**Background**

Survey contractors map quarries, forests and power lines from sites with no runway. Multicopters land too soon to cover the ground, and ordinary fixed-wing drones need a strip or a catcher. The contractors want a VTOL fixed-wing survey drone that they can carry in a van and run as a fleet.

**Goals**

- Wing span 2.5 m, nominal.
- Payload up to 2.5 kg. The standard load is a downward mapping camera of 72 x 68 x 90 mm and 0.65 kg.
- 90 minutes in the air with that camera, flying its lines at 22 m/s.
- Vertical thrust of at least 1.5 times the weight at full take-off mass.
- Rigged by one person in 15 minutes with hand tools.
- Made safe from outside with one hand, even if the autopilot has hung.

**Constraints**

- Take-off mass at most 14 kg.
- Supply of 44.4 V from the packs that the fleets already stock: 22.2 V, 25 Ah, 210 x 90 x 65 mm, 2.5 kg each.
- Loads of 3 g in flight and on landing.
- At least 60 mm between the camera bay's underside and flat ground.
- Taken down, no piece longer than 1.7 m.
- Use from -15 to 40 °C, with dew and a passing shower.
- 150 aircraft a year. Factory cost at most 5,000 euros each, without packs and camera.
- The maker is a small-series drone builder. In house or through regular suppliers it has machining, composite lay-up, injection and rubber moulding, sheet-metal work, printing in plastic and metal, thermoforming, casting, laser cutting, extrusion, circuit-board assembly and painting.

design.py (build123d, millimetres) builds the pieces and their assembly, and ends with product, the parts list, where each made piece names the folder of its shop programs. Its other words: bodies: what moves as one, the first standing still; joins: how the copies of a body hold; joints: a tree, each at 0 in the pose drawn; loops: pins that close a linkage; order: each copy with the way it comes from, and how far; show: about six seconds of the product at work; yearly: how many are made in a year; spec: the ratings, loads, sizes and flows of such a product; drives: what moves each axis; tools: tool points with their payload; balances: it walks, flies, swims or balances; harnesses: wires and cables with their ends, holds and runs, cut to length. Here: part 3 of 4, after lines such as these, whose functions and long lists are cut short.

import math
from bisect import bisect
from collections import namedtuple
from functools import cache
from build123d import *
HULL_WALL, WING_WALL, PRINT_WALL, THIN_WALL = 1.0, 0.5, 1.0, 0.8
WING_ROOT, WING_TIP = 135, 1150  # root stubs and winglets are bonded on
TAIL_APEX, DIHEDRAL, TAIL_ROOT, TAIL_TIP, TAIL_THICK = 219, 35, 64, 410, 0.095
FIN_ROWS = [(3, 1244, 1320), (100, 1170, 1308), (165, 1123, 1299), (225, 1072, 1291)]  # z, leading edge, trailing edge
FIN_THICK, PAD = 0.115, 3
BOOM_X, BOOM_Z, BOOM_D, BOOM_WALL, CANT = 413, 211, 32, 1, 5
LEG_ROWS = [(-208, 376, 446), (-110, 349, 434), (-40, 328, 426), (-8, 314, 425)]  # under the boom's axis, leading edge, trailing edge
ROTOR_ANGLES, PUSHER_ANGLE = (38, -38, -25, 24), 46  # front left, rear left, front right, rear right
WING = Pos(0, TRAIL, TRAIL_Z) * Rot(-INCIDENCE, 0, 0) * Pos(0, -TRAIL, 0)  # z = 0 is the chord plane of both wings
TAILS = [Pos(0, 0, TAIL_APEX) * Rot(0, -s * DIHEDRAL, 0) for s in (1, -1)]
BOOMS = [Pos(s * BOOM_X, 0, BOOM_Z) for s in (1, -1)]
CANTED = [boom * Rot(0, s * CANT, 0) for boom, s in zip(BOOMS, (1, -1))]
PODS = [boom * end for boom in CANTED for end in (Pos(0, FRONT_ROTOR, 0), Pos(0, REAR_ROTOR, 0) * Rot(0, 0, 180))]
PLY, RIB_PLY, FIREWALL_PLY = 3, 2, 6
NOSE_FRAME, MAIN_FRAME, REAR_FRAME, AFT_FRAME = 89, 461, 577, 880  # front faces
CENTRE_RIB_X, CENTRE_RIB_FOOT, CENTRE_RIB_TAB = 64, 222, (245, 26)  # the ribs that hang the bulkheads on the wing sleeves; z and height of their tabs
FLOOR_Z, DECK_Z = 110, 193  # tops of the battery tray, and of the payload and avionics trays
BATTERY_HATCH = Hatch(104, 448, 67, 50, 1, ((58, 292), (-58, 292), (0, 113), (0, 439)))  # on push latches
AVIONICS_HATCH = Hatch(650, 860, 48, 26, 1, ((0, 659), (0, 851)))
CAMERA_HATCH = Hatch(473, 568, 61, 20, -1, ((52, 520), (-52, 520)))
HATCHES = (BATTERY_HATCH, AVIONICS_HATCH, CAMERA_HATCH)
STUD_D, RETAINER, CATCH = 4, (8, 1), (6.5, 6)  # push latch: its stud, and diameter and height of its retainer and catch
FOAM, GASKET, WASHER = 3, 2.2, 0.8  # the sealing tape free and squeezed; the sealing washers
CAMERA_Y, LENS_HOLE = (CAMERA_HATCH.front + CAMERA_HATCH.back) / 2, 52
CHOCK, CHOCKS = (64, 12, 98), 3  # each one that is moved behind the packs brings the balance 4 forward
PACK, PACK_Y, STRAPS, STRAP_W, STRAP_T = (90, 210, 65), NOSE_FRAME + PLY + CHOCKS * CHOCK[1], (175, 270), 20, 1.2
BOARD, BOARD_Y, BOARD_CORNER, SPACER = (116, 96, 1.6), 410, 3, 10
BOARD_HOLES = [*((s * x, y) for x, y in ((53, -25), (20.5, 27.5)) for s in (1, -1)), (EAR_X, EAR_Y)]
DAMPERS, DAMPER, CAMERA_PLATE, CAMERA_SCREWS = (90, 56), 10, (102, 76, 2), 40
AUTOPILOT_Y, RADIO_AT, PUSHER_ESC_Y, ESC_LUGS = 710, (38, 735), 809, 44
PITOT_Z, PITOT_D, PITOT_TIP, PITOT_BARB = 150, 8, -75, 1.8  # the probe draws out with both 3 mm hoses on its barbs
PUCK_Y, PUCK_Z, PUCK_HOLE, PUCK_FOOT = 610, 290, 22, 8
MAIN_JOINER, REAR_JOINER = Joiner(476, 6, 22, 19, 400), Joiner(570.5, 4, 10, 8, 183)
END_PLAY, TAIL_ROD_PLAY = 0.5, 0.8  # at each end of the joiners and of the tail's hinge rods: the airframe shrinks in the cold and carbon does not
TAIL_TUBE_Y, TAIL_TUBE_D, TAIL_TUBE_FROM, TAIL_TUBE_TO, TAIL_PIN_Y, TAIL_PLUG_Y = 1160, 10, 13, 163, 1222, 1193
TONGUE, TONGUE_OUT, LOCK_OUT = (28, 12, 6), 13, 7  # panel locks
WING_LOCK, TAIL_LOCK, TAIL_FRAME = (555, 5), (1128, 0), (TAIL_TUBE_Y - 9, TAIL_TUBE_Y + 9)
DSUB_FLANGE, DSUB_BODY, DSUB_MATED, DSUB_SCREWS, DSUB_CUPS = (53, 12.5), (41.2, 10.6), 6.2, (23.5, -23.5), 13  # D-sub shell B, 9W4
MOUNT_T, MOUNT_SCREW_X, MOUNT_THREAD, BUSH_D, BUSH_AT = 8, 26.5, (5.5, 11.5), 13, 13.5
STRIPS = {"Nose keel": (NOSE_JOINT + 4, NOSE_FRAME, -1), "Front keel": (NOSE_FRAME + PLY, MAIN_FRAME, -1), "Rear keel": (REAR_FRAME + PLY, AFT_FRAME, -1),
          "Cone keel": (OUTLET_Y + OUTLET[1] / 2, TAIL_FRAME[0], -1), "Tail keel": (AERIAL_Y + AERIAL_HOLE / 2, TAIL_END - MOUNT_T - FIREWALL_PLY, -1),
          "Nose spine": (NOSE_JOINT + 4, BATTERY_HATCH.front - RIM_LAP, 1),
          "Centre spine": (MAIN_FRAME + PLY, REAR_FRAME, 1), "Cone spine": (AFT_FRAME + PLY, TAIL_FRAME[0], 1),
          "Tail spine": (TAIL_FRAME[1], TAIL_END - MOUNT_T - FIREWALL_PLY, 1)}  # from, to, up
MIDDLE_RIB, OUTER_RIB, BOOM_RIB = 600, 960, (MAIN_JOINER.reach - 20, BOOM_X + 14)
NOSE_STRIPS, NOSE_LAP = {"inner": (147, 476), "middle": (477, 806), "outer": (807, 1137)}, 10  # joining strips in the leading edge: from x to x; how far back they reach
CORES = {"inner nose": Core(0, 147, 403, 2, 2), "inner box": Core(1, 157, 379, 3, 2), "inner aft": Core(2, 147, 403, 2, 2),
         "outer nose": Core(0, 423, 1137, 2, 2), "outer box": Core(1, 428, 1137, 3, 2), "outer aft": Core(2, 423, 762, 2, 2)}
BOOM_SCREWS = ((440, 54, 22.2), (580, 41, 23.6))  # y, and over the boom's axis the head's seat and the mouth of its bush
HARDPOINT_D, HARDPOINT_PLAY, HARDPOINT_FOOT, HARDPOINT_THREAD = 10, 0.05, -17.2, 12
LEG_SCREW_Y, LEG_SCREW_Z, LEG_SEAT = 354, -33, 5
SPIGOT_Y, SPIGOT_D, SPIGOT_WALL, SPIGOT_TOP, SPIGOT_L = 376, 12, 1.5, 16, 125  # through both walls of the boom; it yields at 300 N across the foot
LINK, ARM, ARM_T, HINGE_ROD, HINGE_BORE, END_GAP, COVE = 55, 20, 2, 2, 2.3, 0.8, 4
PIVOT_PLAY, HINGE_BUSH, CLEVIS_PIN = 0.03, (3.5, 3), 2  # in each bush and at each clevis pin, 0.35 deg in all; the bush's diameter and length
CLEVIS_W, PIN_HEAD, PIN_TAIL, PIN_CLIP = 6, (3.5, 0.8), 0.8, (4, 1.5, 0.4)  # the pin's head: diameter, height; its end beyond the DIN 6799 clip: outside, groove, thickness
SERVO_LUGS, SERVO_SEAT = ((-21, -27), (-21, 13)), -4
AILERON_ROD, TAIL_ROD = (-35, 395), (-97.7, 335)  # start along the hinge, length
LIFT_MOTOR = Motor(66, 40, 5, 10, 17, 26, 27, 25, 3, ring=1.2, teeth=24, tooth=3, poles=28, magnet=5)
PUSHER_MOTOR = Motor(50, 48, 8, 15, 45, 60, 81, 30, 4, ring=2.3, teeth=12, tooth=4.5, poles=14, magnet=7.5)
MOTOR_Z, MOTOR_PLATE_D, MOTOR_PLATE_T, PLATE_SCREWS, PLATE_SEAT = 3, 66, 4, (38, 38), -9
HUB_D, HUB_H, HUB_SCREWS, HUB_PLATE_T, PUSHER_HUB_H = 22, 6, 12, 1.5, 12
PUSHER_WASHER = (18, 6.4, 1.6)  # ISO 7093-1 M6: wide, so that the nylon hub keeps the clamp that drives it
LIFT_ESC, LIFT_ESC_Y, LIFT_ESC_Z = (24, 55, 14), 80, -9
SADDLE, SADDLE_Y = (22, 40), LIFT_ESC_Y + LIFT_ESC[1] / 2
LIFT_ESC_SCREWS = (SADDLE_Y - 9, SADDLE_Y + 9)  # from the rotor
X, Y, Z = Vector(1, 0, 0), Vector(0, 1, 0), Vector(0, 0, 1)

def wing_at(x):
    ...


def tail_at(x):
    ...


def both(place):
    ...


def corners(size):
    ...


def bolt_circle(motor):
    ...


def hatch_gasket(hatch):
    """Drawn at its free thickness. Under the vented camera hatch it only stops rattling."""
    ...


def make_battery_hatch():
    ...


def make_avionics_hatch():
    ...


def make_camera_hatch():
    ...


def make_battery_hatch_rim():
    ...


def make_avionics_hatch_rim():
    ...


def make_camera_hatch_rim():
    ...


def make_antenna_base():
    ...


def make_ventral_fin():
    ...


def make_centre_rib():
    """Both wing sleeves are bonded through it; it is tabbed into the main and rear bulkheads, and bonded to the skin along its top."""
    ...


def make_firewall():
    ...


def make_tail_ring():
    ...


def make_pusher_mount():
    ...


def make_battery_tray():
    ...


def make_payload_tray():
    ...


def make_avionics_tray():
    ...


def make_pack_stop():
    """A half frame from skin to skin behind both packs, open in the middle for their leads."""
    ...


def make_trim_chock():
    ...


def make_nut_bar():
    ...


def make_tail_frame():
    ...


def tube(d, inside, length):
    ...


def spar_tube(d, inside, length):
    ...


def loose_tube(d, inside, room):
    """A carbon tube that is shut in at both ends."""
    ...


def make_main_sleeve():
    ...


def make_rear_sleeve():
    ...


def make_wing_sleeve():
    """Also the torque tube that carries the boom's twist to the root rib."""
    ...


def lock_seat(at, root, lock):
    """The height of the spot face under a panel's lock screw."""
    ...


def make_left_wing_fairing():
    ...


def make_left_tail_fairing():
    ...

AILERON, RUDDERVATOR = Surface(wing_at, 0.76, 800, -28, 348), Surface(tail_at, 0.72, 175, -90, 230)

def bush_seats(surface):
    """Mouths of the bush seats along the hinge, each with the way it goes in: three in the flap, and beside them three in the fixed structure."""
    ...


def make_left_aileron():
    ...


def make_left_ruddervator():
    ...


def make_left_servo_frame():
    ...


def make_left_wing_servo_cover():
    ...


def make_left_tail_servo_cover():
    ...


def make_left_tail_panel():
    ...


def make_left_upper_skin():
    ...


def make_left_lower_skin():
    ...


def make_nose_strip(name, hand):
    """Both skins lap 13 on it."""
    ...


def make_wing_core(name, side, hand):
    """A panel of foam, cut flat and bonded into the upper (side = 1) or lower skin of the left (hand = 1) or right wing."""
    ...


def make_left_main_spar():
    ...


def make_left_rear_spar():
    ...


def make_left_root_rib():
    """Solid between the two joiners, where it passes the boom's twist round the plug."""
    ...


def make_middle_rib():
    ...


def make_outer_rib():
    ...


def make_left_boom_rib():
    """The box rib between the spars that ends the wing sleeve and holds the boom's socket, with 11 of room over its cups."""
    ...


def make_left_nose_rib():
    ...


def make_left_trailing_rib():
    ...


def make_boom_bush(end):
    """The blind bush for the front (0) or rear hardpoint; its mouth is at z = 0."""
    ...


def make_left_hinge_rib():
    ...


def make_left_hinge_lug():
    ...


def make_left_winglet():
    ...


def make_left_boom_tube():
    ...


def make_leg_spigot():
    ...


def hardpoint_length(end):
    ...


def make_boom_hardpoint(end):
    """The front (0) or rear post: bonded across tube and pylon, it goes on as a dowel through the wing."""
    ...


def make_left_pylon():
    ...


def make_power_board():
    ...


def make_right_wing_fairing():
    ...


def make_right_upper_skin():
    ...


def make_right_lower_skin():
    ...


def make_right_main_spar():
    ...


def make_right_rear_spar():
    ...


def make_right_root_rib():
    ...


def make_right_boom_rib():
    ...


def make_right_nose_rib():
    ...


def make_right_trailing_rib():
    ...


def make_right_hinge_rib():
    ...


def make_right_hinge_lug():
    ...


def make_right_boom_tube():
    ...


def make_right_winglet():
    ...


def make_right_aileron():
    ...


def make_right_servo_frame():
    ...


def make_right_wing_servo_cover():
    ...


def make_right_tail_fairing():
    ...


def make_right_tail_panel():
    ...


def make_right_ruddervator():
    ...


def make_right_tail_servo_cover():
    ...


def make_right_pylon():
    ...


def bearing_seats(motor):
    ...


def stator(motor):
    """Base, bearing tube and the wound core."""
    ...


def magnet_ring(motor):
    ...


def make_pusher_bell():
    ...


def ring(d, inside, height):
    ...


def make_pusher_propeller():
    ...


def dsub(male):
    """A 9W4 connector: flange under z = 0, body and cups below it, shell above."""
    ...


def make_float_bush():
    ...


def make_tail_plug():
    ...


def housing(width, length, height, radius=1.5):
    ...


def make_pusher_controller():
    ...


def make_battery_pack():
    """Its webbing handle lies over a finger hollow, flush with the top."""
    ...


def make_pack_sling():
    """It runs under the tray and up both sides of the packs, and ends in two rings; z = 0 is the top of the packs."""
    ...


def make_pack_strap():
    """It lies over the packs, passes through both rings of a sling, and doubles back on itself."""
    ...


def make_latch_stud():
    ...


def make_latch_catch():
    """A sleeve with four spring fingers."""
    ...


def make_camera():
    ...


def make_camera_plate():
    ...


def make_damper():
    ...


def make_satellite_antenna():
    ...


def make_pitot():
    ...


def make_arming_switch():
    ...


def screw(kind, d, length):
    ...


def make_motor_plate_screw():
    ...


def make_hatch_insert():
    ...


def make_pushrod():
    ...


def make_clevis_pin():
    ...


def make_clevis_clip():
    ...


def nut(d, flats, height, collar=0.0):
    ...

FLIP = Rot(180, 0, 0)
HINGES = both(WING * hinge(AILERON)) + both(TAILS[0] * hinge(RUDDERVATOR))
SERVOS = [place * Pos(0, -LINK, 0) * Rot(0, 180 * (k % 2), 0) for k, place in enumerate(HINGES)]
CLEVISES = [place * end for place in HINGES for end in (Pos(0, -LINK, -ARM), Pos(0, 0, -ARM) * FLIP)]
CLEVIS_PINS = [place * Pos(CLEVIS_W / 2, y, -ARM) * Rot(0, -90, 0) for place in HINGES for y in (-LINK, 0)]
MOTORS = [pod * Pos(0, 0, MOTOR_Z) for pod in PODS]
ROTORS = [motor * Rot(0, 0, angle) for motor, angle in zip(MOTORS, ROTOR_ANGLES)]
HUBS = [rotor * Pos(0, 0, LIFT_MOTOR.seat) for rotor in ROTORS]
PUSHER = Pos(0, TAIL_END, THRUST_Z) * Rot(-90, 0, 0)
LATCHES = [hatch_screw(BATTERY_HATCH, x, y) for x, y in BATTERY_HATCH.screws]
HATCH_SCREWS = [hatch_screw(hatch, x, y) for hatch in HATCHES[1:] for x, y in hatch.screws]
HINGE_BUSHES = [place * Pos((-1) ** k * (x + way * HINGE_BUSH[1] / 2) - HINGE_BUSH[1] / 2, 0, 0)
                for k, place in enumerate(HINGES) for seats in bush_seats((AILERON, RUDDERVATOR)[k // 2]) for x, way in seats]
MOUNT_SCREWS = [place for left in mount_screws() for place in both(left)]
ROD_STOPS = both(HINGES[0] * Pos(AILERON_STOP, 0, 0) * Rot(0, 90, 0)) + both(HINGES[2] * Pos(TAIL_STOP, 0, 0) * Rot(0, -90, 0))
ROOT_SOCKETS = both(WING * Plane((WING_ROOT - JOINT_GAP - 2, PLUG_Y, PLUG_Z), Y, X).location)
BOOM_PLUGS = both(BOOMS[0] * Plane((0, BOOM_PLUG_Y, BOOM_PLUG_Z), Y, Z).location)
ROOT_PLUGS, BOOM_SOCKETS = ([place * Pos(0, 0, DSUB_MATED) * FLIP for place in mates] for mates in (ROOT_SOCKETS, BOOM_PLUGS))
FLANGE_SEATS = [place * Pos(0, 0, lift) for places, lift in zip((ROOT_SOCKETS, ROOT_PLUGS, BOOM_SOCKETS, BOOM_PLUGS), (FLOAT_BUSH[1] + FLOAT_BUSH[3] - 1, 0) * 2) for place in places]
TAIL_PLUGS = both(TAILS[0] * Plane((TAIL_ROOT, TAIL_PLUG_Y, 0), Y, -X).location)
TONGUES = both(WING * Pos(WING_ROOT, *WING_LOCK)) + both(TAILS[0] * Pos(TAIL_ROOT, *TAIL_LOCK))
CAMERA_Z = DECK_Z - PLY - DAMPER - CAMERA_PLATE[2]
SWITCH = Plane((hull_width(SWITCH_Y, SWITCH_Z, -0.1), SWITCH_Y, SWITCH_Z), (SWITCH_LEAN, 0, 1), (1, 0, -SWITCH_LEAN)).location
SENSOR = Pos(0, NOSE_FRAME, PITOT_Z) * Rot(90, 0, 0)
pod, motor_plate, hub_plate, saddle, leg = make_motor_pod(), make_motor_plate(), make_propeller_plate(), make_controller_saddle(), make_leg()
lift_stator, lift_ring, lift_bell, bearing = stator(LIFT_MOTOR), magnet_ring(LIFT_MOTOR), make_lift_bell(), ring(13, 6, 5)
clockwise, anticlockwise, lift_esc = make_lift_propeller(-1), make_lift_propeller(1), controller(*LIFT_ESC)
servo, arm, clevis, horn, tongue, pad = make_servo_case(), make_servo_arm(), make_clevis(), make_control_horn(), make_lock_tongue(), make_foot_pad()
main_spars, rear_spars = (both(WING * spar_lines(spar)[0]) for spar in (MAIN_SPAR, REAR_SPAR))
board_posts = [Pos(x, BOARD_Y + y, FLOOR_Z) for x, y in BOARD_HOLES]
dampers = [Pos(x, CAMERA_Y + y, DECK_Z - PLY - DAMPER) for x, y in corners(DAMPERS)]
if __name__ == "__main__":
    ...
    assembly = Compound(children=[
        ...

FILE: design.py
        *[Pos(x, 0, 0) * make_centre_rib() for x in (CENTRE_RIB_X, -CENTRE_RIB_X - PLY)],  # Centre rib
        Pos() * make_firewall(),  # Firewall-1
        Pos() * make_tail_ring(),  # Tail ring-1
        Pos() * make_pusher_mount(),  # Pusher mount-1
        Pos() * make_tail_frame(),  # Tail frame-1
        Pos() * make_battery_tray(),  # Battery tray-1
        Pos() * make_pack_stop(),  # Pack stop-1
        *[Pos(0, NOSE_FRAME + PLY + k * CHOCK[1], FLOOR_Z) * make_trim_chock() for k in range(CHOCKS)],  # Trim chock
        Pos() * make_payload_tray(),  # Payload tray-1
        Pos() * make_avionics_tray(),  # Avionics tray-1
        Pos() * make_ventral_fin(),  # Ventral fin-1
        Pos() * make_antenna_base(),  # Antenna base-1
        Pos() * make_battery_hatch(),  # Battery hatch-1
        Pos() * make_avionics_hatch(),  # Avionics hatch-1
        Pos() * make_camera_hatch(),  # Camera hatch-1
        Pos() * make_battery_hatch_rim(),  # Battery hatch rim-1
        Pos() * make_avionics_hatch_rim(),  # Avionics hatch rim-1
        Pos() * make_camera_hatch_rim(),  # Camera hatch rim-1
        Pos() * hatch_gasket(BATTERY_HATCH),  # Battery hatch gasket-1
        Pos() * hatch_gasket(AVIONICS_HATCH),  # Avionics hatch gasket-1
        Pos() * hatch_gasket(CAMERA_HATCH),  # Camera hatch gasket-1
        *[place * make_latch_stud() for place in LATCHES],  # Latch stud
        *[place * Pos(0, 0, -HULL_WALL - RETAINER[1]) * ring(RETAINER[0], STUD_D - 0.3, RETAINER[1]) for place in LATCHES],  # Stud retainer
        *[place * Pos(0, 0, -HULL_WALL - RETAINER[1]) * make_latch_catch() for place in LATCHES],  # Latch catch
        *[place * Pos(0, 0, -HULL_WALL - 0.06) * make_hatch_insert() for place in HATCH_SCREWS],  # Hatch insert
        *[place * Pos(0, 0, -0.1) * ring(6, 3, WASHER + 0.2) for place in HATCH_SCREWS],  # Hatch washer
        *[place * Pos(0, 0, WASHER) * screw("button", 3, 6) for place in HATCH_SCREWS],  # Hatch screw
        WING * Pos(1 - WING_ROOT, MAIN_JOINER.y, MAIN_JOINER.z) * make_main_sleeve(),  # Main sleeve-1
        WING * Pos(1 - WING_ROOT, REAR_JOINER.y, REAR_JOINER.z) * make_rear_sleeve(),  # Rear sleeve-1
        *[WING * Pos(x, MAIN_JOINER.y, MAIN_JOINER.z) * make_wing_sleeve() for x in (WING_ROOT + 1, -MAIN_JOINER.reach)],  # Wing sleeve
        WING * Pos(END_PLAY - MAIN_JOINER.reach, MAIN_JOINER.y, MAIN_JOINER.z) * loose_tube(MAIN_JOINER.d, MAIN_JOINER.bore, 2 * MAIN_JOINER.reach),  # Main joiner-1
        WING * Pos(END_PLAY - REAR_JOINER.reach, REAR_JOINER.y, REAR_JOINER.z) * loose_tube(REAR_JOINER.d, REAR_JOINER.bore, 2 * REAR_JOINER.reach),  # Rear joiner-1
        WING * make_left_wing_fairing(),  # Left wing fairing-1
        WING * make_right_wing_fairing(),  # Right wing fairing-1
        WING * make_left_upper_skin(),  # Left upper skin-1
        WING * make_right_upper_skin(),  # Right upper skin-1
        WING * make_left_lower_skin(),  # Left lower skin-1
        WING * make_right_lower_skin(),  # Right lower skin-1
        WING * make_wing_core("inner nose", 1, 1),  # Left upper inner nose core-1
        WING * make_wing_core("inner nose", 1, -1),  # Right upper inner nose core-1
        WING * make_wing_core("inner nose", -1, 1),  # Left lower inner nose core-1
        WING * make_wing_core("inner nose", -1, -1),  # Right lower inner nose core-1
        WING * make_wing_core("inner box", 1, 1),  # Left upper inner box core-1
        WING * make_wing_core("inner box", 1, -1),  # Right upper inner box core-1
        WING * make_wing_core("inner box", -1, 1),  # Left lower inner box core-1
        WING * make_wing_core("inner box", -1, -1),  # Right lower inner box core-1
        WING * make_wing_core("inner aft", 1, 1),  # Left upper inner aft core-1
        WING * make_wing_core("inner aft", 1, -1),  # Right upper inner aft core-1
        WING * make_wing_core("inner aft", -1, 1),  # Left lower inner aft core-1
        WING * make_wing_core("inner aft", -1, -1),  # Right lower inner aft core-1
        WING * make_wing_core("outer nose", 1, 1),  # Left upper outer nose core-1
        WING * make_wing_core("outer nose", 1, -1),  # Right upper outer nose core-1
        WING * make_wing_core("outer nose", -1, 1),  # Left lower outer nose core-1
        WING * make_wing_core("outer nose", -1, -1),  # Right lower outer nose core-1
        WING * make_wing_core("outer box", 1, 1),  # Left upper outer box core-1
        WING * make_wing_core("outer box", 1, -1),  # Right upper outer box core-1
        WING * make_wing_core("outer box", -1, 1),  # Left lower outer box core-1
        WING * make_wing_core("outer box", -1, -1),  # Right lower outer box core-1
        WING * make_wing_core("outer aft", 1, 1),  # Left upper outer aft core-1
        WING * make_wing_core("outer aft", 1, -1),  # Right upper outer aft core-1
        WING * make_wing_core("outer aft", -1, 1),  # Left lower outer aft core-1
        WING * make_wing_core("outer aft", -1, -1),  # Right lower outer aft core-1
        WING * make_nose_strip("inner", 1),  # Left inner nose strip-1
        WING * make_nose_strip("inner", -1),  # Right inner nose strip-1
        WING * make_nose_strip("middle", 1),  # Left middle nose strip-1
        WING * make_nose_strip("middle", -1),  # Right middle nose strip-1
        WING * make_nose_strip("outer", 1),  # Left outer nose strip-1
        WING * make_nose_strip("outer", -1),  # Right outer nose strip-1
        main_spars[0] * make_left_main_spar(),  # Left main spar-1
        main_spars[1] * make_right_main_spar(),  # Right main spar-1
        rear_spars[0] * make_left_rear_spar(),  # Left rear spar-1
        rear_spars[1] * make_right_rear_spar(),  # Right rear spar-1
        WING * make_left_root_rib(),  # Left root rib-1
        WING * make_right_root_rib(),  # Right root rib-1
        WING * make_left_boom_rib(),  # Left boom rib-1
        WING * make_right_boom_rib(),  # Right boom rib-1
        WING * make_left_nose_rib(),  # Left nose rib-1
        WING * make_right_nose_rib(),  # Right nose rib-1
        WING * make_left_trailing_rib(),  # Left trailing rib-1
        WING * make_right_trailing_rib(),  # Right trailing rib-1
        WING * make_left_hinge_rib(),  # Left hinge rib-1
        WING * make_right_hinge_rib(),  # Right hinge rib-1
        WING * make_left_hinge_lug(),  # Left hinge lug-1
        WING * make_right_hinge_lug(),  # Right hinge lug-1
        WING * make_left_winglet(),  # Left winglet-1
        WING * make_right_winglet(),  # Right winglet-1
        HINGES[0] * make_left_aileron(),  # Left aileron-1
        HINGES[1] * make_right_aileron(),  # Right aileron-1
        HINGES[0] * make_left_servo_frame(),  # Left servo frame-1
        HINGES[1] * make_right_servo_frame(),  # Right servo frame-1
        HINGES[0] * make_left_wing_servo_cover(),  # Left wing servo cover-1
        HINGES[1] * make_right_wing_servo_cover(),  # Right wing servo cover-1
        TAILS[0] * make_left_tail_fairing(),  # Left tail fairing-1
        TAILS[1] * make_right_tail_fairing(),  # Right tail fairing-1
        TAILS[0] * make_left_tail_panel(),  # Left tail panel-1
        TAILS[1] * make_right_tail_panel(),  # Right tail panel-1
        HINGES[2] * make_left_ruddervator(),  # Left ruddervator-1
        HINGES[3] * make_right_ruddervator(),  # Right ruddervator-1
        HINGES[2] * make_left_tail_servo_cover(),  # Left tail servo cover-1
        HINGES[3] * make_right_tail_servo_cover(),  # Right tail servo cover-1
        BOOMS[0] * make_left_pylon(),  # Left pylon-1
        BOOMS[1] * make_right_pylon(),  # Right pylon-1
        *[WING * Pos(x, 0, 0) * make_middle_rib() for x in (0, -2 * MIDDLE_RIB - RIB_PLY)],  # Middle rib
        *[WING * Pos(x, 0, 0) * make_outer_rib() for x in (0, -2 * OUTER_RIB - RIB_PLY)],  # Outer rib
        *[place * Rot(0, 0, 180 * (k % 2)) * tongue for k, place in enumerate(TONGUES)],  # Lock tongue
        *[place * screw("button", 4, 12) for place in both(WING * Pos(WING_ROOT - LOCK_OUT, WING_LOCK[0], lock_seat(wing_at, WING_ROOT, WING_LOCK)))],  # Wing lock screw
        *[place * screw("button", 4, 12) for place in both(TAILS[0] * Pos(TAIL_ROOT - LOCK_OUT, TAIL_LOCK[0], lock_seat(tail_at, TAIL_ROOT, TAIL_LOCK)))],  # Tail lock screw
        *[tail * Pos(x, TAIL_TUBE_Y, 0) * spar_tube(TAIL_TUBE_D, 8, TAIL_TUBE_TO - TAIL_TUBE_FROM) for tail, x in zip(TAILS, (TAIL_TUBE_FROM, -TAIL_TUBE_TO))],  # Tail tube
        *[tail * Pos(x, TAIL_PIN_Y, 0) * spar_tube(5, 0, 26) for tail, x in zip(TAILS, (TAIL_ROOT - 10, -TAIL_ROOT - 16))],  # Tail pin

        *[place * Pos(x, 0, 0) * spar_tube(HINGE_ROD, 0, AILERON_ROD[1]) for place, x in zip(HINGES[:2], (AILERON_ROD[0], -sum(AILERON_ROD)))],  # Aileron hinge rod
        *[place * Pos(x, 0, 0) * spar_tube(HINGE_ROD, 0, TAIL_ROD[1]) for place, x in zip(HINGES[2:], (TAIL_ROD[0], -sum(TAIL_ROD)))],  # Tail hinge rod
        *[place * tube(HINGE_BUSH[0], HINGE_ROD + PIVOT_PLAY, HINGE_BUSH[1]) for place in HINGE_BUSHES],  # Hinge bush
        *[place * screw("pan", 2.9, 9.5) for place in ROD_STOPS],  # Hinge screw
        *[place * horn for place in HINGES],  # Control horn
        *[place * servo for place in SERVOS],  # Servo case
        *[place * Pos(0, -LINK, 0) * Rot(0, 0, 180 * (k % 2)) * arm for k, place in enumerate(HINGES)],  # Servo arm
        *[place * Pos(x * (-1) ** k, y - LINK, SERVO_SEAT) * FLIP * screw("pan", 2.2, 9.5) for k, place in enumerate(HINGES) for x, y in SERVO_LUGS],  # Servo screw
        *[place * clevis for place in CLEVISES],  # Clevis
        *[place * Pos(0, 18, 0) * Rot(-90, 0, 0) * nut(2, 4, 1.6) for place in CLEVISES],  # Clevis lock nut
        *[place * make_clevis_pin() for place in CLEVIS_PINS],  # Clevis pin
        *[place * Pos(0, 0, CLEVIS_W) * make_clevis_clip() for place in CLEVIS_PINS],  # Clevis clip
        *[place * Pos(0, -LINK / 2 - 15, -ARM) * Rot(90, 0, 0) * make_pushrod() for place in HINGES],  # Pushrod
        BOOMS[0] * make_left_boom_tube(),  # Left boom tube-1
        BOOMS[1] * make_right_boom_tube(),  # Right boom tube-1
        *[place * Pos(0, SPIGOT_Y, SPIGOT_TOP) * Rot(0, 90, 0) * make_leg_spigot() for place in CANTED],  # Leg spigot
        *[place * Pos(0, BOOM_SCREWS[0][0], HARDPOINT_FOOT) * make_boom_hardpoint(0) for place in BOOMS],  # Boom hardpoint
        *[place * Pos(0, BOOM_SCREWS[1][0], HARDPOINT_FOOT) * make_boom_hardpoint(1) for place in BOOMS],  # Rear boom hardpoint
        *[place * Pos(0, *BOOM_SCREWS[0][::2]) * make_boom_bush(0) for place in BOOMS],  # Front boom bush
        *[place * Pos(0, *BOOM_SCREWS[1][::2]) * make_boom_bush(1) for place in BOOMS],  # Rear boom bush
        *[place * Pos(0, *BOOM_SCREWS[0][:2]) * screw("cap", 5, 12) for place in BOOMS],  # Front boom screw
        *[place * Pos(0, *BOOM_SCREWS[1][:2]) * screw("cap", 5, 12) for place in BOOMS],  # Rear boom screw
        *[place * leg for place in CANTED],  # Leg
        *[place * Pos(-LEG_SEAT, LEG_SCREW_Y, LEG_SCREW_Z) * Rot(0, -90, 0) * screw("pan", 2.9, 9.5) for place in CANTED],  # Leg screw
        *[place * Pos(0, LEG_ROWS[0][1] + 28, LEG_ROWS[0][0] - PAD) * pad for place in CANTED],  # Foot pad
        Pos(0, FIN_ROWS[0][1] + 28, FIN_ROWS[0][0] - PAD) * pad,  # Foot pad-3
        *[place * pod for place in PODS],  # Motor pod
        *[place * motor_plate for place in MOTORS],  # Motor plate
        *[place * Pos(x, y, PLATE_SEAT) * FLIP * make_motor_plate_screw() for place in PODS for x, y in corners(PLATE_SCREWS)],  # Motor plate screw
        *[place * lift_stator for place in MOTORS],  # Lift stator
        *[place * Pos(0, 0, z) * bearing for place in MOTORS for z in bearing_seats(LIFT_MOTOR)],  # Lift motor bearing
        *[place * lift_bell for place in ROTORS],  # Lift bell
        *[place * lift_ring for place in ROTORS],  # Lift magnet ring
        *[place * Pos(x, y, -MOTOR_PLATE_T) * FLIP * screw("cap", 3, 8) for place in MOTORS for x, y in bolt_circle(LIFT_MOTOR)],  # Lift motor screw
        *[HUBS[k] * clockwise for k in (0, 3)],  # Clockwise propeller
        *[HUBS[k] * anticlockwise for k in (1, 2)],  # Anticlockwise propeller
        *[place * Pos(0, 0, HUB_H) * hub_plate for place in HUBS],  # Propeller plate
        *[place * Pos(s * HUB_SCREWS / 2, 0, HUB_H + HUB_PLATE_T) * screw("button", 3, 12) for place in HUBS for s in (1, -1)],  # Propeller screw
        *[place * Pos(0, SADDLE_Y, LIFT_ESC_Z) * lift_esc for place in PODS],  # Lift controller
        *[place * saddle for place in PODS],  # Controller saddle
        *[place * Pos(0, y, -BOOM_D / 2) * FLIP * screw("button", 3, 6) for place in PODS for y in LIFT_ESC_SCREWS],  # Lift controller screw
        PUSHER * Pos(0, BUSH_AT, -MOUNT_T) * ring(BUSH_D + 0.6, BUSH_D - 2.4, MOUNT_T),  # Cable bush-1
        PUSHER * stator(PUSHER_MOTOR),  # Pusher stator-1
        *[PUSHER * Pos(0, 0, z) * bearing for z in bearing_seats(PUSHER_MOTOR)],  # Pusher motor bearing
        PUSHER * make_pusher_bell(),  # Pusher bell-1
        PUSHER * magnet_ring(PUSHER_MOTOR),  # Pusher magnet ring-1
        *[PUSHER * Pos(x, y, -MOUNT_T) * FLIP * screw("cap", 4, 16) for x, y in bolt_circle(PUSHER_MOTOR)],  # Pusher motor screw
        *[place * screw("button", 3, 10) for place in MOUNT_SCREWS],  # Mount screw
        PUSHER * Pos(0, 0, PUSHER_MOTOR.seat + PUSHER_HUB_H / 2) * Rot(0, 0, -PUSHER_ANGLE) * FLIP * make_pusher_propeller(),  # Pusher propeller-1
        PUSHER * Pos(0, 0, PUSHER_MOTOR.seat + PUSHER_HUB_H) * ring(*PUSHER_WASHER),  # Pusher washer-1
        PUSHER * Pos(0, 0, PUSHER_MOTOR.seat + PUSHER_HUB_H + PUSHER_WASHER[2]) * nut(6, 10, 5.2, 1.8),  # Pusher nut-1
        Pos(0, PUSHER_ESC_Y, DECK_Z) * make_pusher_controller(),  # Pusher controller-1
        *[Pos(s * ESC_LUGS / 2, PUSHER_ESC_Y, DECK_Z + 2) * screw("button", 3, 10) for s in (1, -1)],  # Controller screw
        Pos(0, PUSHER_ESC_Y, DECK_Z - PLY) * make_nut_bar(),  # Nut bar-1
        *[place * dsub(False) for place in ROOT_SOCKETS],  # Root socket
        *[place * dsub(True) for place in ROOT_PLUGS],  # Root plug
        *[place * dsub(False) for place in BOOM_SOCKETS],  # Boom socket
        *[place * dsub(True) for place in BOOM_PLUGS],  # Boom plug
        *[place * Pos(x, 0, -1) * make_float_bush() for place in ROOT_SOCKETS + BOOM_SOCKETS for x in DSUB_SCREWS],  # Float bush
        *[place * Pos(x, 0, 0) * screw("pan", 2.2, 6.5) for place in FLANGE_SEATS for x in DSUB_SCREWS],  # Flange screw
        *[place * make_tail_plug() for place in TAIL_PLUGS],  # Tail plug
        *[Pos(0, PACK_Y + PACK[1] / 2, FLOOR_Z + k * PACK[2]) * make_battery_pack() for k in (0, 1)],  # Battery pack
        *[Pos(0, y, FLOOR_Z + 2 * PACK[2]) * make_pack_sling() for y in STRAPS],  # Pack sling
        *[Pos(0, y, FLOOR_Z + 2 * PACK[2]) * make_pack_strap() for y in STRAPS],  # Pack strap
        Pos(0, BOARD_Y, FLOOR_Z + SPACER) * make_power_board(),  # Power board-1
        *[post * nut(3, 5.5, SPACER) for post in board_posts],  # Board spacer
        *[post * Pos(0, 0, -PLY) * FLIP * screw("button", 3, 8) for post in board_posts],  # Spacer screw
        *[post * Pos(0, 0, SPACER + BOARD[2]) * screw("button", 3, 6) for post in board_posts],  # Board screw
        Pos(0, AUTOPILOT_Y, DECK_Z) * housing(44, 84, 15, 3),  # Autopilot-1
        Pos(*RADIO_AT, DECK_Z) * housing(26, 50, 12),  # Radio-1
        SENSOR * housing(24, 22, 12),  # Airspeed sensor-1
        Pos(0, 0, PITOT_Z) * make_pitot(),  # Pitot-1
        Pos(0, PUCK_Y, PUCK_Z) * make_satellite_antenna(),  # Satellite antenna-1
        Pos(0, PUCK_Y, PUCK_Z - WASHER) * ring(18, 10.2, 1),  # Antenna washer-1
        Pos(0, PUCK_Y, PUCK_Z - PUCK_FOOT) * FLIP * nut(10, 16, 5),  # Antenna nut-1
        SWITCH * make_arming_switch(),  # Arming switch-1
        Pos(0, CAMERA_Y, CAMERA_Z) * make_camera(),  # Camera-1
        Pos(0, CAMERA_Y, CAMERA_Z) * make_camera_plate(),  # Camera plate-1
        *[Pos(s * CAMERA_SCREWS / 2, CAMERA_Y, CAMERA_Z + CAMERA_PLATE[2]) * screw("button", 3, 6) for s in (1, -1)],  # Camera screw
        *[place * make_damper() for place in dampers],  # Damper
        *[place * Pos(0, 0, DAMPER + PLY) * screw("button", 3, 6) for place in dampers],  # Upper damper screw
        *[place * Pos(0, 0, -CAMERA_PLATE[2]) * FLIP * screw("button", 3, 6) for place in dampers],  # Lower damper screw
    ])


# ---------------------------------------------------------------- product
SIDES = ("Left", "Right")
ROTOR_NAMES = ("front left rotor", "rear left rotor", "front right rotor", "rear right rotor")
ROTOR_HANDS = (-1, 1, 1, -1)
PROPELLERS = ("Clockwise propeller-1", "Anticlockwise propeller-1", "Anticlockwise propeller-2", "Clockwise propeller-2")
SURFACE_NAMES = ("left aileron", "right aileron", "left ruddervator", "right ruddervator")
THROWS = ([-28, 22], [-28, 22], [-20, 28], [-20, 28])  # down, up; the autopilot limits them
HINGE_RODS = ("Aileron hinge rod-1", "Aileron hinge rod-2", "Tail hinge rod-1", "Tail hinge rod-2")
HATCH_NAMES = ("Battery hatch", "Avionics hatch", "Camera hatch")
WHITE = "#f2f1ee paint"


def point(place, x=0.0, y=0.0, z=0.0):
    return [round(v, 3) for v in (place * Pos(x, y, z)).position]


def heading(place, way):
    return [round(v, 6) for v in (place * Pos(way)).position - place.position]


def copies(name, count, group=0):
    return [f"{name}-{group * count + k + 1}" for k in range(count)]


def handed(*names):
    return [f"{side} {name}" for name in names for side in SIDES]


def made(material, finish, *names):
    return {name: {"folder": name.lower().replace(" ", "_"), "material": material, "finish": finish} for name in names}


def unit(name, grams, finish, **more):
    return {"bought": name, "grams": grams, "finish": finish, **more}


def thread(d, start, end, male=False):
    return {"male": male, "d": d, "pitch": {2: 0.4, 3: 0.5, 4: 0.7, 5: 0.8, 6: 1, 10: 1}[d], "from": list(start), "to": list(end)}


def base_threads(motor):
    return [thread(motor.screw, (x, y, 0), (x, y, motor.base_h)) for x, y in bolt_circle(motor)]


LIFT_UNIT = "brushless outrunner motor 6007, 200 rpm/V, 24N28P, N42SH magnets, 44.4 V, 19 A, 30 A for 10 s"
PUSHER_UNIT = "brushless outrunner motor 4130, 230 rpm/V, 12N14P, N42SH magnets, 44.4 V 2500 W"
SERVO_UNIT = "wing servo 30 x 10 x 35.5, metal gears 300:1, 6 V, 0.8 N m, with 20 mm arm"
pieces = {
    **made("PC", WHITE, *handed("fuselage shell", "upper skin", "lower skin")),
    **made("foam", "#d9cf9a plastic", "Trim chock", *handed(*[f"{skin} {name} core" for skin in ("upper", "lower") for name in CORES])),  # rigid PVC foam
    **made("PA12", WHITE, "Nose cap", "Ventral fin", "Antenna base", "Leg", "Motor pod", *HATCH_NAMES, *handed(
        "wing fairing", "winglet", "aileron", "wing servo cover", "tail fairing", "tail panel", "ruddervator", "tail servo cover", "pylon")),
    **made("PA12", "white plastic", "Tail frame", "Tail ring", *[f"{name} rim" for name in HATCH_NAMES], *[f"{name} strip" for name in STRIPS],
           *handed("root rib", "boom rib", "nose rib", "trailing rib", "hinge rib", "hinge lug", "servo frame", *[f"{name} nose strip" for name in NOSE_STRIPS])),
    **made("plywood", "plywood", "Nose bulkhead", "Main bulkhead", "Rear bulkhead", "Aft bulkhead", "Firewall", "Battery tray", "Payload tray", "Avionics tray",
           "Pack stop", "Centre rib", "Middle rib", "Outer rib"),
    **made("aluminium 5052-H32", "aluminium", *handed("main spar", "rear spar")),
    **made("phenolic laminate", "#3a302a plastic", "Main sleeve", "Rear sleeve", "Control horn"),
    **made("aluminium 6061-T6", WHITE, *handed("boom tube")),
    **made("aluminium 7075-T6", "aluminium", "Leg spigot", "Boom hardpoint", "Rear boom hardpoint", "Front boom bush", "Rear boom bush"),
    **made("aluminium 6061-T6", "black anodised aluminium", "Motor plate", "Propeller plate", "Pusher mount", "Camera plate"),
    **made("aluminium 6061-T6", "aluminium", "Lock tongue", "Wing sleeve", "Nut bar"),
    **made("aluminium 6063-T6", "aluminium", "Controller saddle"),
    **made("rubber EPDM", "white rubber", "Foot pad"),
    **made("FR4", "green plastic", "Power board"),
    "Lift stator": unit(LIFT_UNIT, 160, "copper", threads=base_threads(LIFT_MOTOR)),
    "Lift motor bearing": unit(LIFT_UNIT, 3, "steel"),
    "Lift bell": unit(LIFT_UNIT, 26, "#8c8c8a paint", threads=[
        thread(3, (s * HUB_SCREWS / 2, 0, LIFT_MOTOR.seat), (s * HUB_SCREWS / 2, 0, LIFT_MOTOR.seat - 5)) for s in (1, -1)]),
    "Lift magnet ring": unit(LIFT_UNIT, 33, "black paint"),
    "Pusher stator": unit(PUSHER_UNIT, 240, "blackened steel", threads=base_threads(PUSHER_MOTOR)),
    "Pusher motor bearing": unit(PUSHER_UNIT, 3, "steel"),
    "Pusher bell": unit(PUSHER_UNIT, 54, "black paint", threads=[thread(6, (0, 0, PUSHER_MOTOR.seat + 28), (0, 0, PUSHER_MOTOR.seat + 10), True)]),
    "Pusher magnet ring": unit(PUSHER_UNIT, 100, "black paint"),
    "Clockwise propeller": unit("carbon propeller 18 x 6.1 CW", 32, "#33332f plastic", material="carbon fibre"),
    "Anticlockwise propeller": unit("carbon propeller 18 x 6.1 CCW", 32, "#33332f plastic", material="carbon fibre"),
    "Pusher propeller": unit("pusher propeller 17 x 10", 60, "#262626 plastic", material="PA6-GF30"),
    "Pusher washer": unit("large plain washer 6.4 x 18 x 1.6, ISO 7093-1", 2.8, "steel", material="stainless steel 304"),
    "Lift controller": unit("brushless speed controller 60 A, 50.4 V, opto-isolated input, settable current limits, slim aluminium case", 45, "black anodised aluminium"),
    "Pusher controller": unit("brushless speed controller 115 A, 50.4 V, opto-isolated input, settable current limits, aluminium case", 130, "black anodised aluminium"),
    "Servo case": unit(SERVO_UNIT, 26, "#a02020 paint"),
    "Servo arm": unit(SERVO_UNIT, 2, "black plastic"),
    "Clevis": unit("clevis M2 for a 2 mm pin", 1, "aluminium", material="aluminium", threads=[thread(2, (0, 18, 0), (0, 10, 0))]),
    "Clevis pin": unit("headed clevis pin 2 x 6, grooved for a clip", 0.2, "steel", material="stainless steel 303"),
    "Hinge bush": unit("plain bush 2 x 3.5 x 3, bronze", 0.17, "brass", material="phosphor bronze"),
    "Battery pack": unit("lithium battery pack 6S 22.2 V 25 Ah 10C with short-circuit protection board rated for two packs in series, thermistor, webbing handle and QS8-S lead", 2500, "#2b4f8f plastic"),
    "Pack sling": unit("webbing strap 20 x 280 with a ring at each end", 6, "black plastic", material="fabric", flexible=True),
    "Pack strap": unit("hook-and-loop cinch strap 20 x 400", 7, "black plastic", material="fabric", flexible=True),
    "Latch stud": unit("stud 4 x 10 of a push-to-lock, push-to-release panel fastener", 1, "steel", material="stainless steel 304"),
    "Latch catch": unit("spring receptacle 6.5 x 6 of a push-to-lock, push-to-release panel fastener", 0.4, "steel", material="stainless spring steel 301", flexible=True),
    "Stud retainer": unit("EPDM retaining washer 3.7 x 8 x 1", 0.05, "black rubber", material="rubber EPDM"),
    "Autopilot": unit("autopilot 84 x 44 x 15, 5 V 2.5 W, with damped IMU, barometer and servo rail", 50, "dark grey plastic"),
    "Radio": unit("command and telemetry radio 900 MHz, 5 V 2 W", 25, "aluminium"),
    "Airspeed sensor": unit("differential pressure airspeed sensor MS4525DO, 5 V", 8, "dark grey plastic"),
    "Pitot": unit("pitot-static tube 100 mm with two 2 mm barbs", 7, "#7d746c paint", material="aluminium"),
    "Satellite antenna": unit("GNSS receiver puck with compass, 5 V, M10x1 stud", 30, "black plastic", threads=[thread(10, (0, 0, -15), (0, 0, -2), True)]),
    "Cable bush": unit("rubber cable bush 13.6 x 10.6 x 8, for a 13 hole", 0.3, "black rubber", material="rubber EPDM"),
    "Hatch washer": unit("EPDM sealing washer 3 x 6 x 1", 0.03, "white rubber", material="rubber EPDM"),
    "Antenna washer": unit("EPDM sealing washer 10 x 18 x 1", 0.2, "black rubber", material="rubber EPDM"),
    "Motor plate screw": unit("flanged button head screw M3 x 12, ISO 7380-2", 0.9, "steel", material="stainless steel 304", threads=[thread(3, (0, 0, -12), (0, 0, -1), True)]),
    "Antenna nut": {"bought": "ISO4035 M10x1"},
    "Arming switch": unit("sealed two-pole arming switch 50 V 0.5 A", 4, "#3b352c plastic"),
    "Camera": unit("mapping camera 42 MP with 35 mm lens, 6 V 5 W", 650, "black plastic", threads=[
        thread(3, (s * CAMERA_SCREWS / 2, 0, 0), (s * CAMERA_SCREWS / 2, 0, -6)) for s in (1, -1)]),
    "Damper": unit("rubber bobbin mount 10 x 10, M3 female", 2, "black rubber", threads=[thread(3, (0, 0, 0), (0, 0, 4.6)), thread(3, (0, 0, DAMPER), (0, 0, DAMPER - 4))]),
    "Board spacer": unit("hexagon spacer M3 x 10, female", 1, "aluminium", material="aluminium", threads=[thread(3, (0, 0, 0), (0, 0, SPACER))]),
    "Main joiner": unit("carbon tube 22 x 19 x 799", 116, "black plastic", material="carbon fibre"),
    "Rear joiner": unit("carbon tube 10 x 8 x 365", 15, "black plastic", material="carbon fibre"),
    "Tail tube": unit("carbon tube 10 x 8 x 150", 7, "black plastic", material="carbon fibre"),
    "Tail pin": unit("carbon rod 5 x 26", 1, "black plastic", material="carbon fibre"),
    "Aileron hinge rod": unit("ground carbon rod 2 x 395", 2, "black plastic", material="carbon fibre"),
    "Tail hinge rod": unit("ground carbon rod 2 x 335", 2, "black plastic", material="carbon fibre"),
    **{f"{name} gasket": unit("self-adhesive soft EPDM foam sealing tape 3 x 3", 1, "white rubber", material="foam") for name in HATCH_NAMES},
    **{f"{where} socket": unit("D-sub 9W4 socket, float mount, snap-in 40 A contacts", 17, "steel") for where in ("Root", "Boom")},
    **{f"{where} plug": unit("D-sub 9W4 plug, snap-in 40 A contacts", 17, "steel") for where in ("Root", "Boom")},
    "Float bush": unit("D-sub float mounting bush 3 x 1.2", 0.1, "steel", material="stainless steel 304"),
    "Tail plug": unit("MR30 connector, plug, 3 contacts 15 A", 1, "yellow plastic"),
    **{name: {"bought": standard} for standard, names in {
        "INSERT M3x4": ["Hatch insert"], "ISO7380 M3x6": ["Hatch screw", "Board screw", "Camera screw", "Upper damper screw", "Lower damper screw", "Lift controller screw"],
        "ISO7380 M3x8": ["Spacer screw"], "ISO7380 M3x10": ["Mount screw", "Controller screw"], "ISO7380 M3x12": ["Propeller screw"],
        "TAPPING 2.2x6.5": ["Flange screw"],
        "ISO7380 M4x12": ["Wing lock screw", "Tail lock screw"], "DIN6799 1.5": ["Clevis clip"], "ISO4762 M3x8": ["Lift motor screw"],
        "ISO4762 M4x16": ["Pusher motor screw"], "ISO4762 M5x12": ["Front boom screw", "Rear boom screw"],
        "TAPPING 2.2x9.5": ["Servo screw"], "TAPPING 2.9x9.5": ["Leg screw", "Hinge screw"], "ROD M2x30": ["Pushrod"],
        "ISO4032 M2": ["Clevis lock nut"], "ISO7040 M6": ["Pusher nut"]}.items() for name in names},
}
pieces["Lock tongue"]["threads"] = [thread(4, (-LOCK_OUT, 0, TONGUE[2] / 2), (-LOCK_OUT, 0, -TONGUE[2] / 2))]
for k, name in enumerate(("Boom hardpoint", "Rear boom hardpoint")):
    pieces[name]["threads"] = [thread(5, (0, 0, hardpoint_length(k)), (0, 0, hardpoint_length(k) - HARDPOINT_THREAD))]
pieces["Controller saddle"]["threads"] = [thread(3, (0, y, LIFT_ESC_Z), (0, y, BOOM_WALL - BOOM_D / 2)) for y in LIFT_ESC_SCREWS]
pieces["Pusher mount"]["threads"] = [thread(3, *[point(place, z=-depth) for depth in MOUNT_THREAD]) for place in MOUNT_SCREWS]
pieces["Motor plate"]["threads"] = [thread(3, (x, y, 0), (x, y, -MOTOR_PLATE_T)) for x, y in corners(PLATE_SCREWS)]
pieces["Nut bar"]["threads"] = [thread(3, (s * ESC_LUGS / 2, 0, 0), (s * ESC_LUGS / 2, 0, -MOTOR_PLATE_T)) for s in (1, -1)]
for name in ("Propeller screw", "Front boom screw", "Rear boom screw"):
    pieces[name]["finish"] = "blackened steel"
pieces["Clevis clip"]["finish"] = "steel"

bodies, joints, loops, drives = {"airframe": []}, [], [], []


def turns(name, members, place, way, on="airframe", **more):
    bodies[name] = members
    joints.append({"name": name, "type": "hinge", "on": on, "moves": name, "at": point(place), "axis": heading(place, way), **more})


# At 14 kg a rotor hovers on 34 N, 5200 rpm and 0.76 N m, at 65% of throttle. Its motor gives 0.048 N m an ampere: 0.9 N m at its rated 19 A, and at the
# controller's limit of 30 A 1.4 N m, 7000 rpm and 62 N, 1.8 times the weight for all four. The pusher's controller limits its motor to 48 A, which is 2 N m.
for k, name in enumerate(ROTOR_NAMES):
    turns(name, [f"Lift bell-{k + 1}", f"Lift magnet ring-{k + 1}", PROPELLERS[k], f"Propeller plate-{k + 1}", *copies("Propeller screw", 2, k)], MOTORS[k] * Pos(0, 0, 12), Z)
    drives.append({"joint": name, "by": [f"Lift stator-{k + 1}", f"Lift bell-{k + 1}"], "rated": 0.9, "peak": 1.4, "speed": 7000 * 6})
turns("pusher", ["Pusher bell-1", "Pusher magnet ring-1", "Pusher propeller-1", "Pusher washer-1", "Pusher nut-1"], PUSHER * Pos(0, 0, 30), -Z)
drives.append({"joint": "pusher", "by": ["Pusher stator-1", "Pusher bell-1"], "rated": 1.2, "peak": 2, "speed": 7500 * 6})
for k, name in enumerate(SURFACE_NAMES):
    turns(name, [f"{name.capitalize()}-1", f"Control horn-{k + 1}", *copies("Hinge bush", 3, 2 * k)], HINGES[k], X, range=THROWS[k])
    turns(f"{name} servo", [f"Servo arm-{k + 1}"], HINGES[k] * Pos(0, -LINK, 0), X)
    turns(f"{name} pushrod", [f"Pushrod-{k + 1}", *copies("Clevis", 2, k), *copies("Clevis pin", 2, k), *copies("Clevis clip", 2, k), *copies("Clevis lock nut", 2, k)],
          CLEVISES[2 * k], X, on=f"{name} servo")
    loops.append({"between": [f"{name} pushrod", name], "at": point(CLEVISES[2 * k + 1]), "axis": heading(HINGES[k], X)})
    drives.append({"joint": name, "by": [f"Servo case-{k + 1}", f"Servo arm-{k + 1}"], "rated": 0.5, "peak": 0.8, "speed": 500})

# From M3 up, every screw that goes into metal has a nylon locking patch
joins, order = [], []


def join(how, first, *others):
    joins.extend([first, other, how] for other in others)


def put(names, way=None, travel=40, **more):
    step = {"put": [names] if isinstance(names, str) else names, **more}
    return step if way is None else {**step, "from": list(way), "travel": travel}


def group(name, steps, way=None, travel=40, **more):
    return [{"group": name, "steps": steps}, put(f"@{name}", way, travel, **more)]


def flange_steps(name, k, way):
    """A D-sub and its two screws, from outside; a socket's screws hold its float bushes."""
    kind = ("Root socket", "Root plug", "Boom socket", "Boom plug").index(name)
    bushes = [put(copies("Float bush", 2, kind + k), way)] if name.endswith("socket") else []
    return [put(f"{name}-{k + 1}", way), *bushes, put(copies("Flange screw", 2, 2 * kind + k), way)]


def servo_steps(k, cover):
    down = heading(HINGES[k], -Z)
    return [put([f"Servo case-{k + 1}", f"Servo arm-{k + 1}"], down), put(cover, down), put(copies("Servo screw", 2, k), down)]


def linkage_steps(k, rod_way, bearers):
    """The bushes cure on a ground mandrel, which sets them in line. bearers: the copies that hold the three fixed ones."""
    name, place = SURFACE_NAMES[k], HINGES[k]
    flap, bushes = f"{name.capitalize()}-1", []
    for bush, holder, (_, way) in zip(copies("Hinge bush", 6, k), [flap] * 3 + bearers, sum(bush_seats(AILERON), [])):
        join("glue", holder, bush)
        bushes.append(put(bush, path=[heading(place, X * -4 * way * (-1) ** k), heading(place, Z * 30)]))
    rod_ends = [put(copy, heading(place, way)) for piece in ("Clevis lock nut", "Clevis") for copy, way in zip(copies(piece, 2, k), (-Y, Y))]
    return [*bushes[3:], *group(f"{name} with horn", [put(flap), *bushes[:3], put(f"Control horn-{k + 1}", heading(place, -Z))], heading(place, Y), 80),
            put(HINGE_RODS[k], heading(place, rod_way), 480), put(f"Hinge screw-{k + 1}", heading(place, rod_way), 100),
            *group(f"{name} link", [put(f"Pushrod-{k + 1}"), *rod_ends], heading(place, -Z)),
            put(copies("Clevis pin", 2, k), heading(place, X), 15), put(copies("Clevis clip", 2, k), heading(place, -Z), 15)]


# Fuselage: the frames first, then the left shell; hoses and the leads to nose and tail are laid while the right side is open
SHELLS, SEAM_STRIPS = [f"{name}-1" for name in handed("fuselage shell")], [f"{name} strip-1" for name in STRIPS]
for shell, rib in zip(SHELLS, copies("Centre rib", 2)):
    join("glue", shell, "Nose bulkhead-1", "Main bulkhead-1", "Rear bulkhead-1", "Aft bulkhead-1", "Firewall-1", "Tail ring-1", "Tail frame-1", "Battery tray-1", "Pack stop-1",
         "Payload tray-1", "Avionics tray-1", "Nose cap-1", "Ventral fin-1", "Antenna base-1", *SEAM_STRIPS, *[f"{name} rim-1" for name in HATCH_NAMES])
    join("glue", rib, shell, "Main bulkhead-1", "Rear bulkhead-1", "Main sleeve-1", "Rear sleeve-1")
join("glue", *SHELLS)
join("glue", SHELLS[0], "Arming switch-1")  # bedded in sealant
join("glue", "Firewall-1", "Tail ring-1")
join("glue", "Battery tray-1", "Nose bulkhead-1", "Main bulkhead-1", "Pack stop-1", *copies("Pack sling", 2))
join("glue", "Payload tray-1", "Main bulkhead-1", "Rear bulkhead-1")
join("glue", "Avionics tray-1", "Rear bulkhead-1", "Aft bulkhead-1", "Nut bar-1")
join("glue", "Avionics tray-1", "Autopilot-1", "Radio-1")  # double-sided foam tape
join("glue", "Nose bulkhead-1", "Airspeed sensor-1")  # double-sided foam tape
join("glue", "Nose cap-1", "Pitot-1")  # bedded in sealant, which lets go with a twist
order += [put("Main bulkhead-1"), put("Battery tray-1", -Y), put("Nose bulkhead-1", -Y), put(["Payload tray-1", *copies("Centre rib", 2)], Y), put("Rear bulkhead-1", Y),
          put("Avionics tray-1", Y), put("Aft bulkhead-1", Y), put(copies("Board spacer", len(BOARD_HOLES)), Z), put(copies("Spacer screw", len(BOARD_HOLES)), -Z),
          put(copies("Damper", 4), -Z), put(copies("Upper damper screw", 4), Z), put("Pack stop-1", Z), put("Nut bar-1", -Z), put(copies("Pack sling", 2), in_place="threaded"),
          put("Airspeed sensor-1", -Y), put(SHELLS[0], X, 120), put(["Tail frame-1", "Firewall-1", *SEAM_STRIPS], -X, 120), put("Tail ring-1", -X, 80),
          put("Nose cap-1", -Y), put("Pitot-1", -Y)]
sockets = iter(zip(copies("Latch catch", 4) + copies("Hatch insert", 4), LATCHES + HATCH_SCREWS))
for name, hatch in zip(HATCH_NAMES, HATCHES):
    own = dict(next(sockets) for _ in hatch.screws)
    join("glue" if hatch is BATTERY_HATCH else "press", f"{name} rim-1", *own)  # the inserts are knurled and set with heat
    join("glue", f"{name} rim-1", f"{name} gasket-1")
    order += group(f"{name.lower()} frame", [put(f"{name} rim-1"), *[put(copy, heading(place, Z), 15) for copy, place in own.items()]], -X, 180)
order += [put(SHELLS[1], -X, 120), put("Ventral fin-1", -Z), put("Antenna base-1", Z), put(["Main sleeve-1", "Rear sleeve-1"], X, 280)]
for k, (side, out) in enumerate(zip(SIDES, (X, -X))):
    join("glue", f"{side} wing fairing-1", SHELLS[k], "Main sleeve-1", "Rear sleeve-1")
    join("glue", f"{side} tail fairing-1", SHELLS[k])
    socket, *fasteners = flange_steps("Root socket", k, out)  # it gets its feed on the bench, whose plugs go in ahead of it through the fairing
    order += [put(f"{side} wing fairing-1", out, 90), *group(f"wired {side.lower()} root socket", [put(socket["put"])], out), *fasteners,
              put(f"{side} tail fairing-1", heading(TAILS[k], out))]

# Pusher, avionics and camera
join("press", "Pusher mount-1", "Cable bush-1")
order += [put("Pusher controller-1", Z, 120), put(copies("Controller screw", 2), Z, 120)]
order += group("pusher drive", [put("Pusher mount-1"), put("Cable bush-1", -Y),
                                put(["Pusher stator-1", *copies("Pusher motor bearing", 2), "Pusher bell-1", "Pusher magnet ring-1"], Y),
                                put(copies("Pusher motor screw", 4), -Y)], Y)
order += [put(f"Mount screw-{n}", heading(place, Z), 20) for n, place in enumerate(MOUNT_SCREWS, 1)]
order += [put("Arming switch-1", X), put("Antenna washer-1", Z), put("Satellite antenna-1", Z),
          put("Antenna nut-1", path=[[0, 0, -20], [0, 90, 0], [0, 0, 80]]),
          put("Radio-1", path=[[0, 0, 20], [-38, 0, 0], [0, 0, 100]]), put("Autopilot-1", Z, 120),
          put("Power board-1", path=[[0, 0, 100], [0, -58, 0], [0, 0, 100]]), put(copies("Board screw", len(BOARD_HOLES)), Z, 200)]
order += group("camera", [put("Camera-1"), put("Camera plate-1", Z), put(copies("Camera screw", 2), Z)], -Z, 130)
order += [put(copies("Lower damper screw", 4), -Z, 120), put(["Main joiner-1", "Rear joiner-1"], X, 560)]

for k, (side, out) in enumerate(zip(SIDES, (X, -X))):
    n, hand, up, down = k + 1, side.lower(), heading(WING, Z), heading(WING, -Z)

    # Wing: the frame in a jig, the cored lower skin, wires, then the cored upper skin. Tongue and boom bushes cure with their mates fitted, which sets them.
    lower, upper, root_rib, boom_rib, winglet = (f"{side} {name}-1" for name in ("lower skin", "upper skin", "root rib", "boom rib", "winglet"))
    nose_rib, trailing_rib, lug, hinge_rib, frame = (f"{side} {name}-1" for name in ("nose rib", "trailing rib", "hinge lug", "hinge rib", "servo frame"))
    spars, ribs = [f"{side} main spar-1", f"{side} rear spar-1"], [f"Middle rib-{n}", f"Outer rib-{n}", boom_rib]
    strips, bushes, skins = [f"{side} {name} nose strip-1" for name in NOSE_STRIPS], [f"Front boom bush-{n}", f"Rear boom bush-{n}"], []
    join("glue", lower, upper)
    for skin, level, way in ((lower, "lower", down), (upper, "upper", up)):
        cores = [f"{side} {level} {name} core-1" for name in CORES]
        join("glue", skin, root_rib, winglet, nose_rib, trailing_rib, hinge_rib, boom_rib, *strips, *spars, *cores)
        join("glue", f"{side} {level} outer box core-1", *ribs[:2])
        skins.append(group(f"{hand} {level} shell", [put(skin), put(cores, [-v for v in way])], way))
    join("glue", frame, lower, f"{side} upper outer box core-1")
    join("glue", nose_rib, bushes[0])
    join("glue", trailing_rib, bushes[1])
    join("glue", spars[0], root_rib, nose_rib, *ribs)
    join("glue", spars[1], root_rib, trailing_rib, lug, *ribs)
    join("glue", f"Wing sleeve-{n}", root_rib, boom_rib)
    join("glue", root_rib, f"Lock tongue-{n}")
    order += group(f"{hand} wing", [
        put(root_rib), put(spars, up), put(ribs, up), put(nose_rib, heading(WING, -Y)), put([trailing_rib, lug], heading(WING, Y)), put(f"Wing sleeve-{n}", -out, 280),
        put(bushes, Z), *skins[0], put([hinge_rib, frame, *strips], up), put(f"Lock tongue-{n}", -out), *flange_steps("Root plug", k, -out), *flange_steps("Boom socket", k, -Z),
        *skins[1], put(winglet, out), *servo_steps(k, f"{side} wing servo cover-1"), *linkage_steps(k, out, [hinge_rib, lug, winglet])], out, 290)
    order.append(put(f"Wing lock screw-{n}", up))

    # Tail panel
    tail = f"{side} tail panel-1"
    fittings = [f"Tail tube-{n}", f"Tail pin-{n}", f"Lock tongue-{n + 2}"]
    join("glue", tail, *fittings, f"Tail plug-{n}")
    order += group(f"{hand} tail", [put(tail), put(fittings, heading(TAILS[k], -out), 120), *group(f"wired {hand} tail plug", [put(f"Tail plug-{n}")], heading(TAILS[k], -out)),
                                    *servo_steps(k + 2, f"{side} tail servo cover-1"), *linkage_steps(k + 2, -out, [tail] * 3)], heading(TAILS[k], out), 70)
    order.append(put(f"Tail lock screw-{n}", heading(TAILS[k], Z)))

    # Boom: pylon, hardpoints, spigot and pods are bonded; controllers and motors then go in through the pods
    boom, pylon, spigot = f"{side} boom tube-1", f"{side} pylon-1", f"Leg spigot-{n}"
    hardpoints = [f"Boom hardpoint-{n}", f"Rear boom hardpoint-{n}"]
    join("glue", boom, pylon, spigot, *hardpoints, *copies("Motor pod", 2, k))
    join("glue", pylon, *hardpoints)  # thrust and landings push the posts off their flanges, and the tube's thin walls give too little lap
    join("glue", f"Leg-{n}", f"Foot pad-{n}")
    steps = [put(boom), put(pylon, Y, 530), put(hardpoints, -Z, 80), put(spigot, heading(CANTED[k], -Z), 70)]
    for m in (2 * k, 2 * k + 1):
        over, below = heading(PODS[m], Z), heading(PODS[m], -Z)
        motor = [f"Lift stator-{m + 1}", *copies("Lift motor bearing", 2, m), f"Lift bell-{m + 1}", f"Lift magnet ring-{m + 1}"]
        saddle_copy, controller_copy = f"Controller saddle-{m + 1}", f"Lift controller-{m + 1}"
        join("glue", saddle_copy, controller_copy)  # heat-conducting adhesive; paste between saddle and tube
        steps += [put(f"Motor pod-{m + 1}", heading(PODS[m], -Y), 110),
                  *group(f"{ROTOR_NAMES[m]} controller", [put(saddle_copy), put(controller_copy, over)], path=[heading(PODS[m], move) for move in (Z * 4.6, Y * -103.5, Z * 40)]),
                  put(copies("Lift controller screw", 2, m), below),
                  *group(f"{ROTOR_NAMES[m]} motor", [put(f"Motor plate-{m + 1}"), put(motor, over), put(copies("Lift motor screw", 4, m), below)], over),
                  put(copies("Motor plate screw", 4, m), below)]
    steps += [*flange_steps("Boom plug", k, Z), put(f"Leg-{n}", heading(CANTED[k], -Z), 100), put(f"Leg screw-{n}", heading(CANTED[k], -X)), put(f"Foot pad-{n}", -Z, 10)]
    order += [*group(f"{hand} boom", steps, -Z, 60), put([f"Front boom screw-{n}", f"Rear boom screw-{n}"], Z, 60)]

# Propellers, packs and hatches last
join("glue", "Ventral fin-1", "Foot pad-3")
for k, name in enumerate(SURFACE_NAMES):
    join("glue", f"{name.capitalize()}-1", f"Control horn-{k + 1}")
    for clip, pin in zip(copies("Clevis clip", 2, k), copies("Clevis pin", 2, k)):
        join("snap", clip, pin)
for strap, sling in zip(copies("Pack strap", 2), copies("Pack sling", 2)):
    join("tie", strap, sling, "Battery pack-2")  # drawn tight through the rings, and closed by hook and loop
for chock in copies("Trim chock", CHOCKS):
    join("rests", chock, "Battery tray-1")
for stud, retainer, catch in zip(*(copies(name, 4) for name in ("Latch stud", "Stud retainer", "Latch catch"))):
    join("glue", "Battery hatch-1", retainer)  # it drops into the stud's groove and keeps it in the hatch
    join("snap", stud, catch)
for k, hub in enumerate(HUBS):
    order += [put(names, heading(hub, Z)) for names in (PROPELLERS[k], f"Propeller plate-{k + 1}", copies("Propeller screw", 2, k))]
order += [put("Foot pad-3", -Z, 10), put("Pusher propeller-1", Y), put("Pusher washer-1", Y), put("Pusher nut-1", Y),
          *[put(chock, path=[[0, 0, 2], [0, 55, 0], [0, 0, 200]]) for chock in copies("Trim chock", CHOCKS)],
          put("Battery pack-1", Z, 200), put("Battery pack-2", Z, 140), put(copies("Pack strap", 2), in_place="threaded")]
order += [put(f"{name} gasket-1", Z * hatch.up) for name, hatch in zip(HATCH_NAMES, HATCHES)]
order += group("battery cover", [put("Battery hatch-1"), *[put(f"Stud retainer-{n}", heading(place, -Z), 10) for n, place in enumerate(LATCHES, 1)]], Z)

order += [*[put(f"Latch stud-{n}", heading(place, Z), 20) for n, place in enumerate(LATCHES, 1)], put("Avionics hatch-1", Z), put("Camera hatch-1", -Z)]
order += [put(f"Hatch {name}-{n}", heading(place, Z), 20) for n, place in enumerate(HATCH_SCREWS, 1) for name in ("washer", "screw")]

# ---------------------------------------------------------------- wiring
# 44.4 V, 46 A in the hover: two 6S packs in series (J1, J2), a shunt, then a fuse for each load, so that no one fuse takes the autopilot or two rotors.
#   J3, J4, J14, J15: a pair of 200 C wires and of 40 A contacts for each lift controller: 11.5 A in the hover, limited to 30 A, fused at 40 A
#   J5: the pusher's controller: 20 A in the climb, its input limited to 45 A, fused at 60 A. The motors have no encoders and are braked by their controllers.
#   The controllers' inputs are opto-isolated: their current comes back by RETURN alone, and GND carries only signals and servos.
# 6 V, 5 A from U2 for the left servos, and from U3 for the right ones and the camera; a servo takes 1.1 A, at most 1.8 A, by its own resettable fuse and 3 A contacts
# 5 V from U1: the autopilot (J8), and from it the radio and the satellite receiver, take 1.1 A, fused at 2.6 A; the airspeed sensor (J12) has its own 0.5 A fuse
# Stop: set to safe, one pole of the arming switch (J13) shorts the gates of Q1 to Q4, which cut all five drives off the packs; the other tells the autopilot.
COLOURS = {"GND": "black", "RETURN": "black", "PACK": "red", "FEED": "red", "+5V": "red", "+6V": "red", "U": "blue", "V": "yellow", "W": "orange"}
HERE, AVIONICS_TOP, SERVO_PLUG = Pos(), DECK_Z + 15, (-65, -7, 0)
HOVER_AMPS, SERVO_AMPS = 11.5, 1.1
SERVICE_LOOP = [(-5, 54, 7), (4, 63, 2), (10, 46, -6), (10, 22, -7), (0, 14, -8), (-10, 22, -7), (-10, 44, -6), (-5, 66, -5)]  # in a pod: the motor lifts out on it
harnesses = []


def end(copy, by, place, at, out, row=X, **more):
    return {"on": copy, "by": by, "at": point(place, *at), "out": heading(place, out), "row": heading(place, row), **more}


def on_board(reference, **more):
    return {"board": "Power board-1", "ref": reference, **more}


def on_autopilot(by, x, y):
    return end("Autopilot-1", by, HERE, (x, AUTOPILOT_Y + y, AVIONICS_TOP), Z, keyed="labelled")
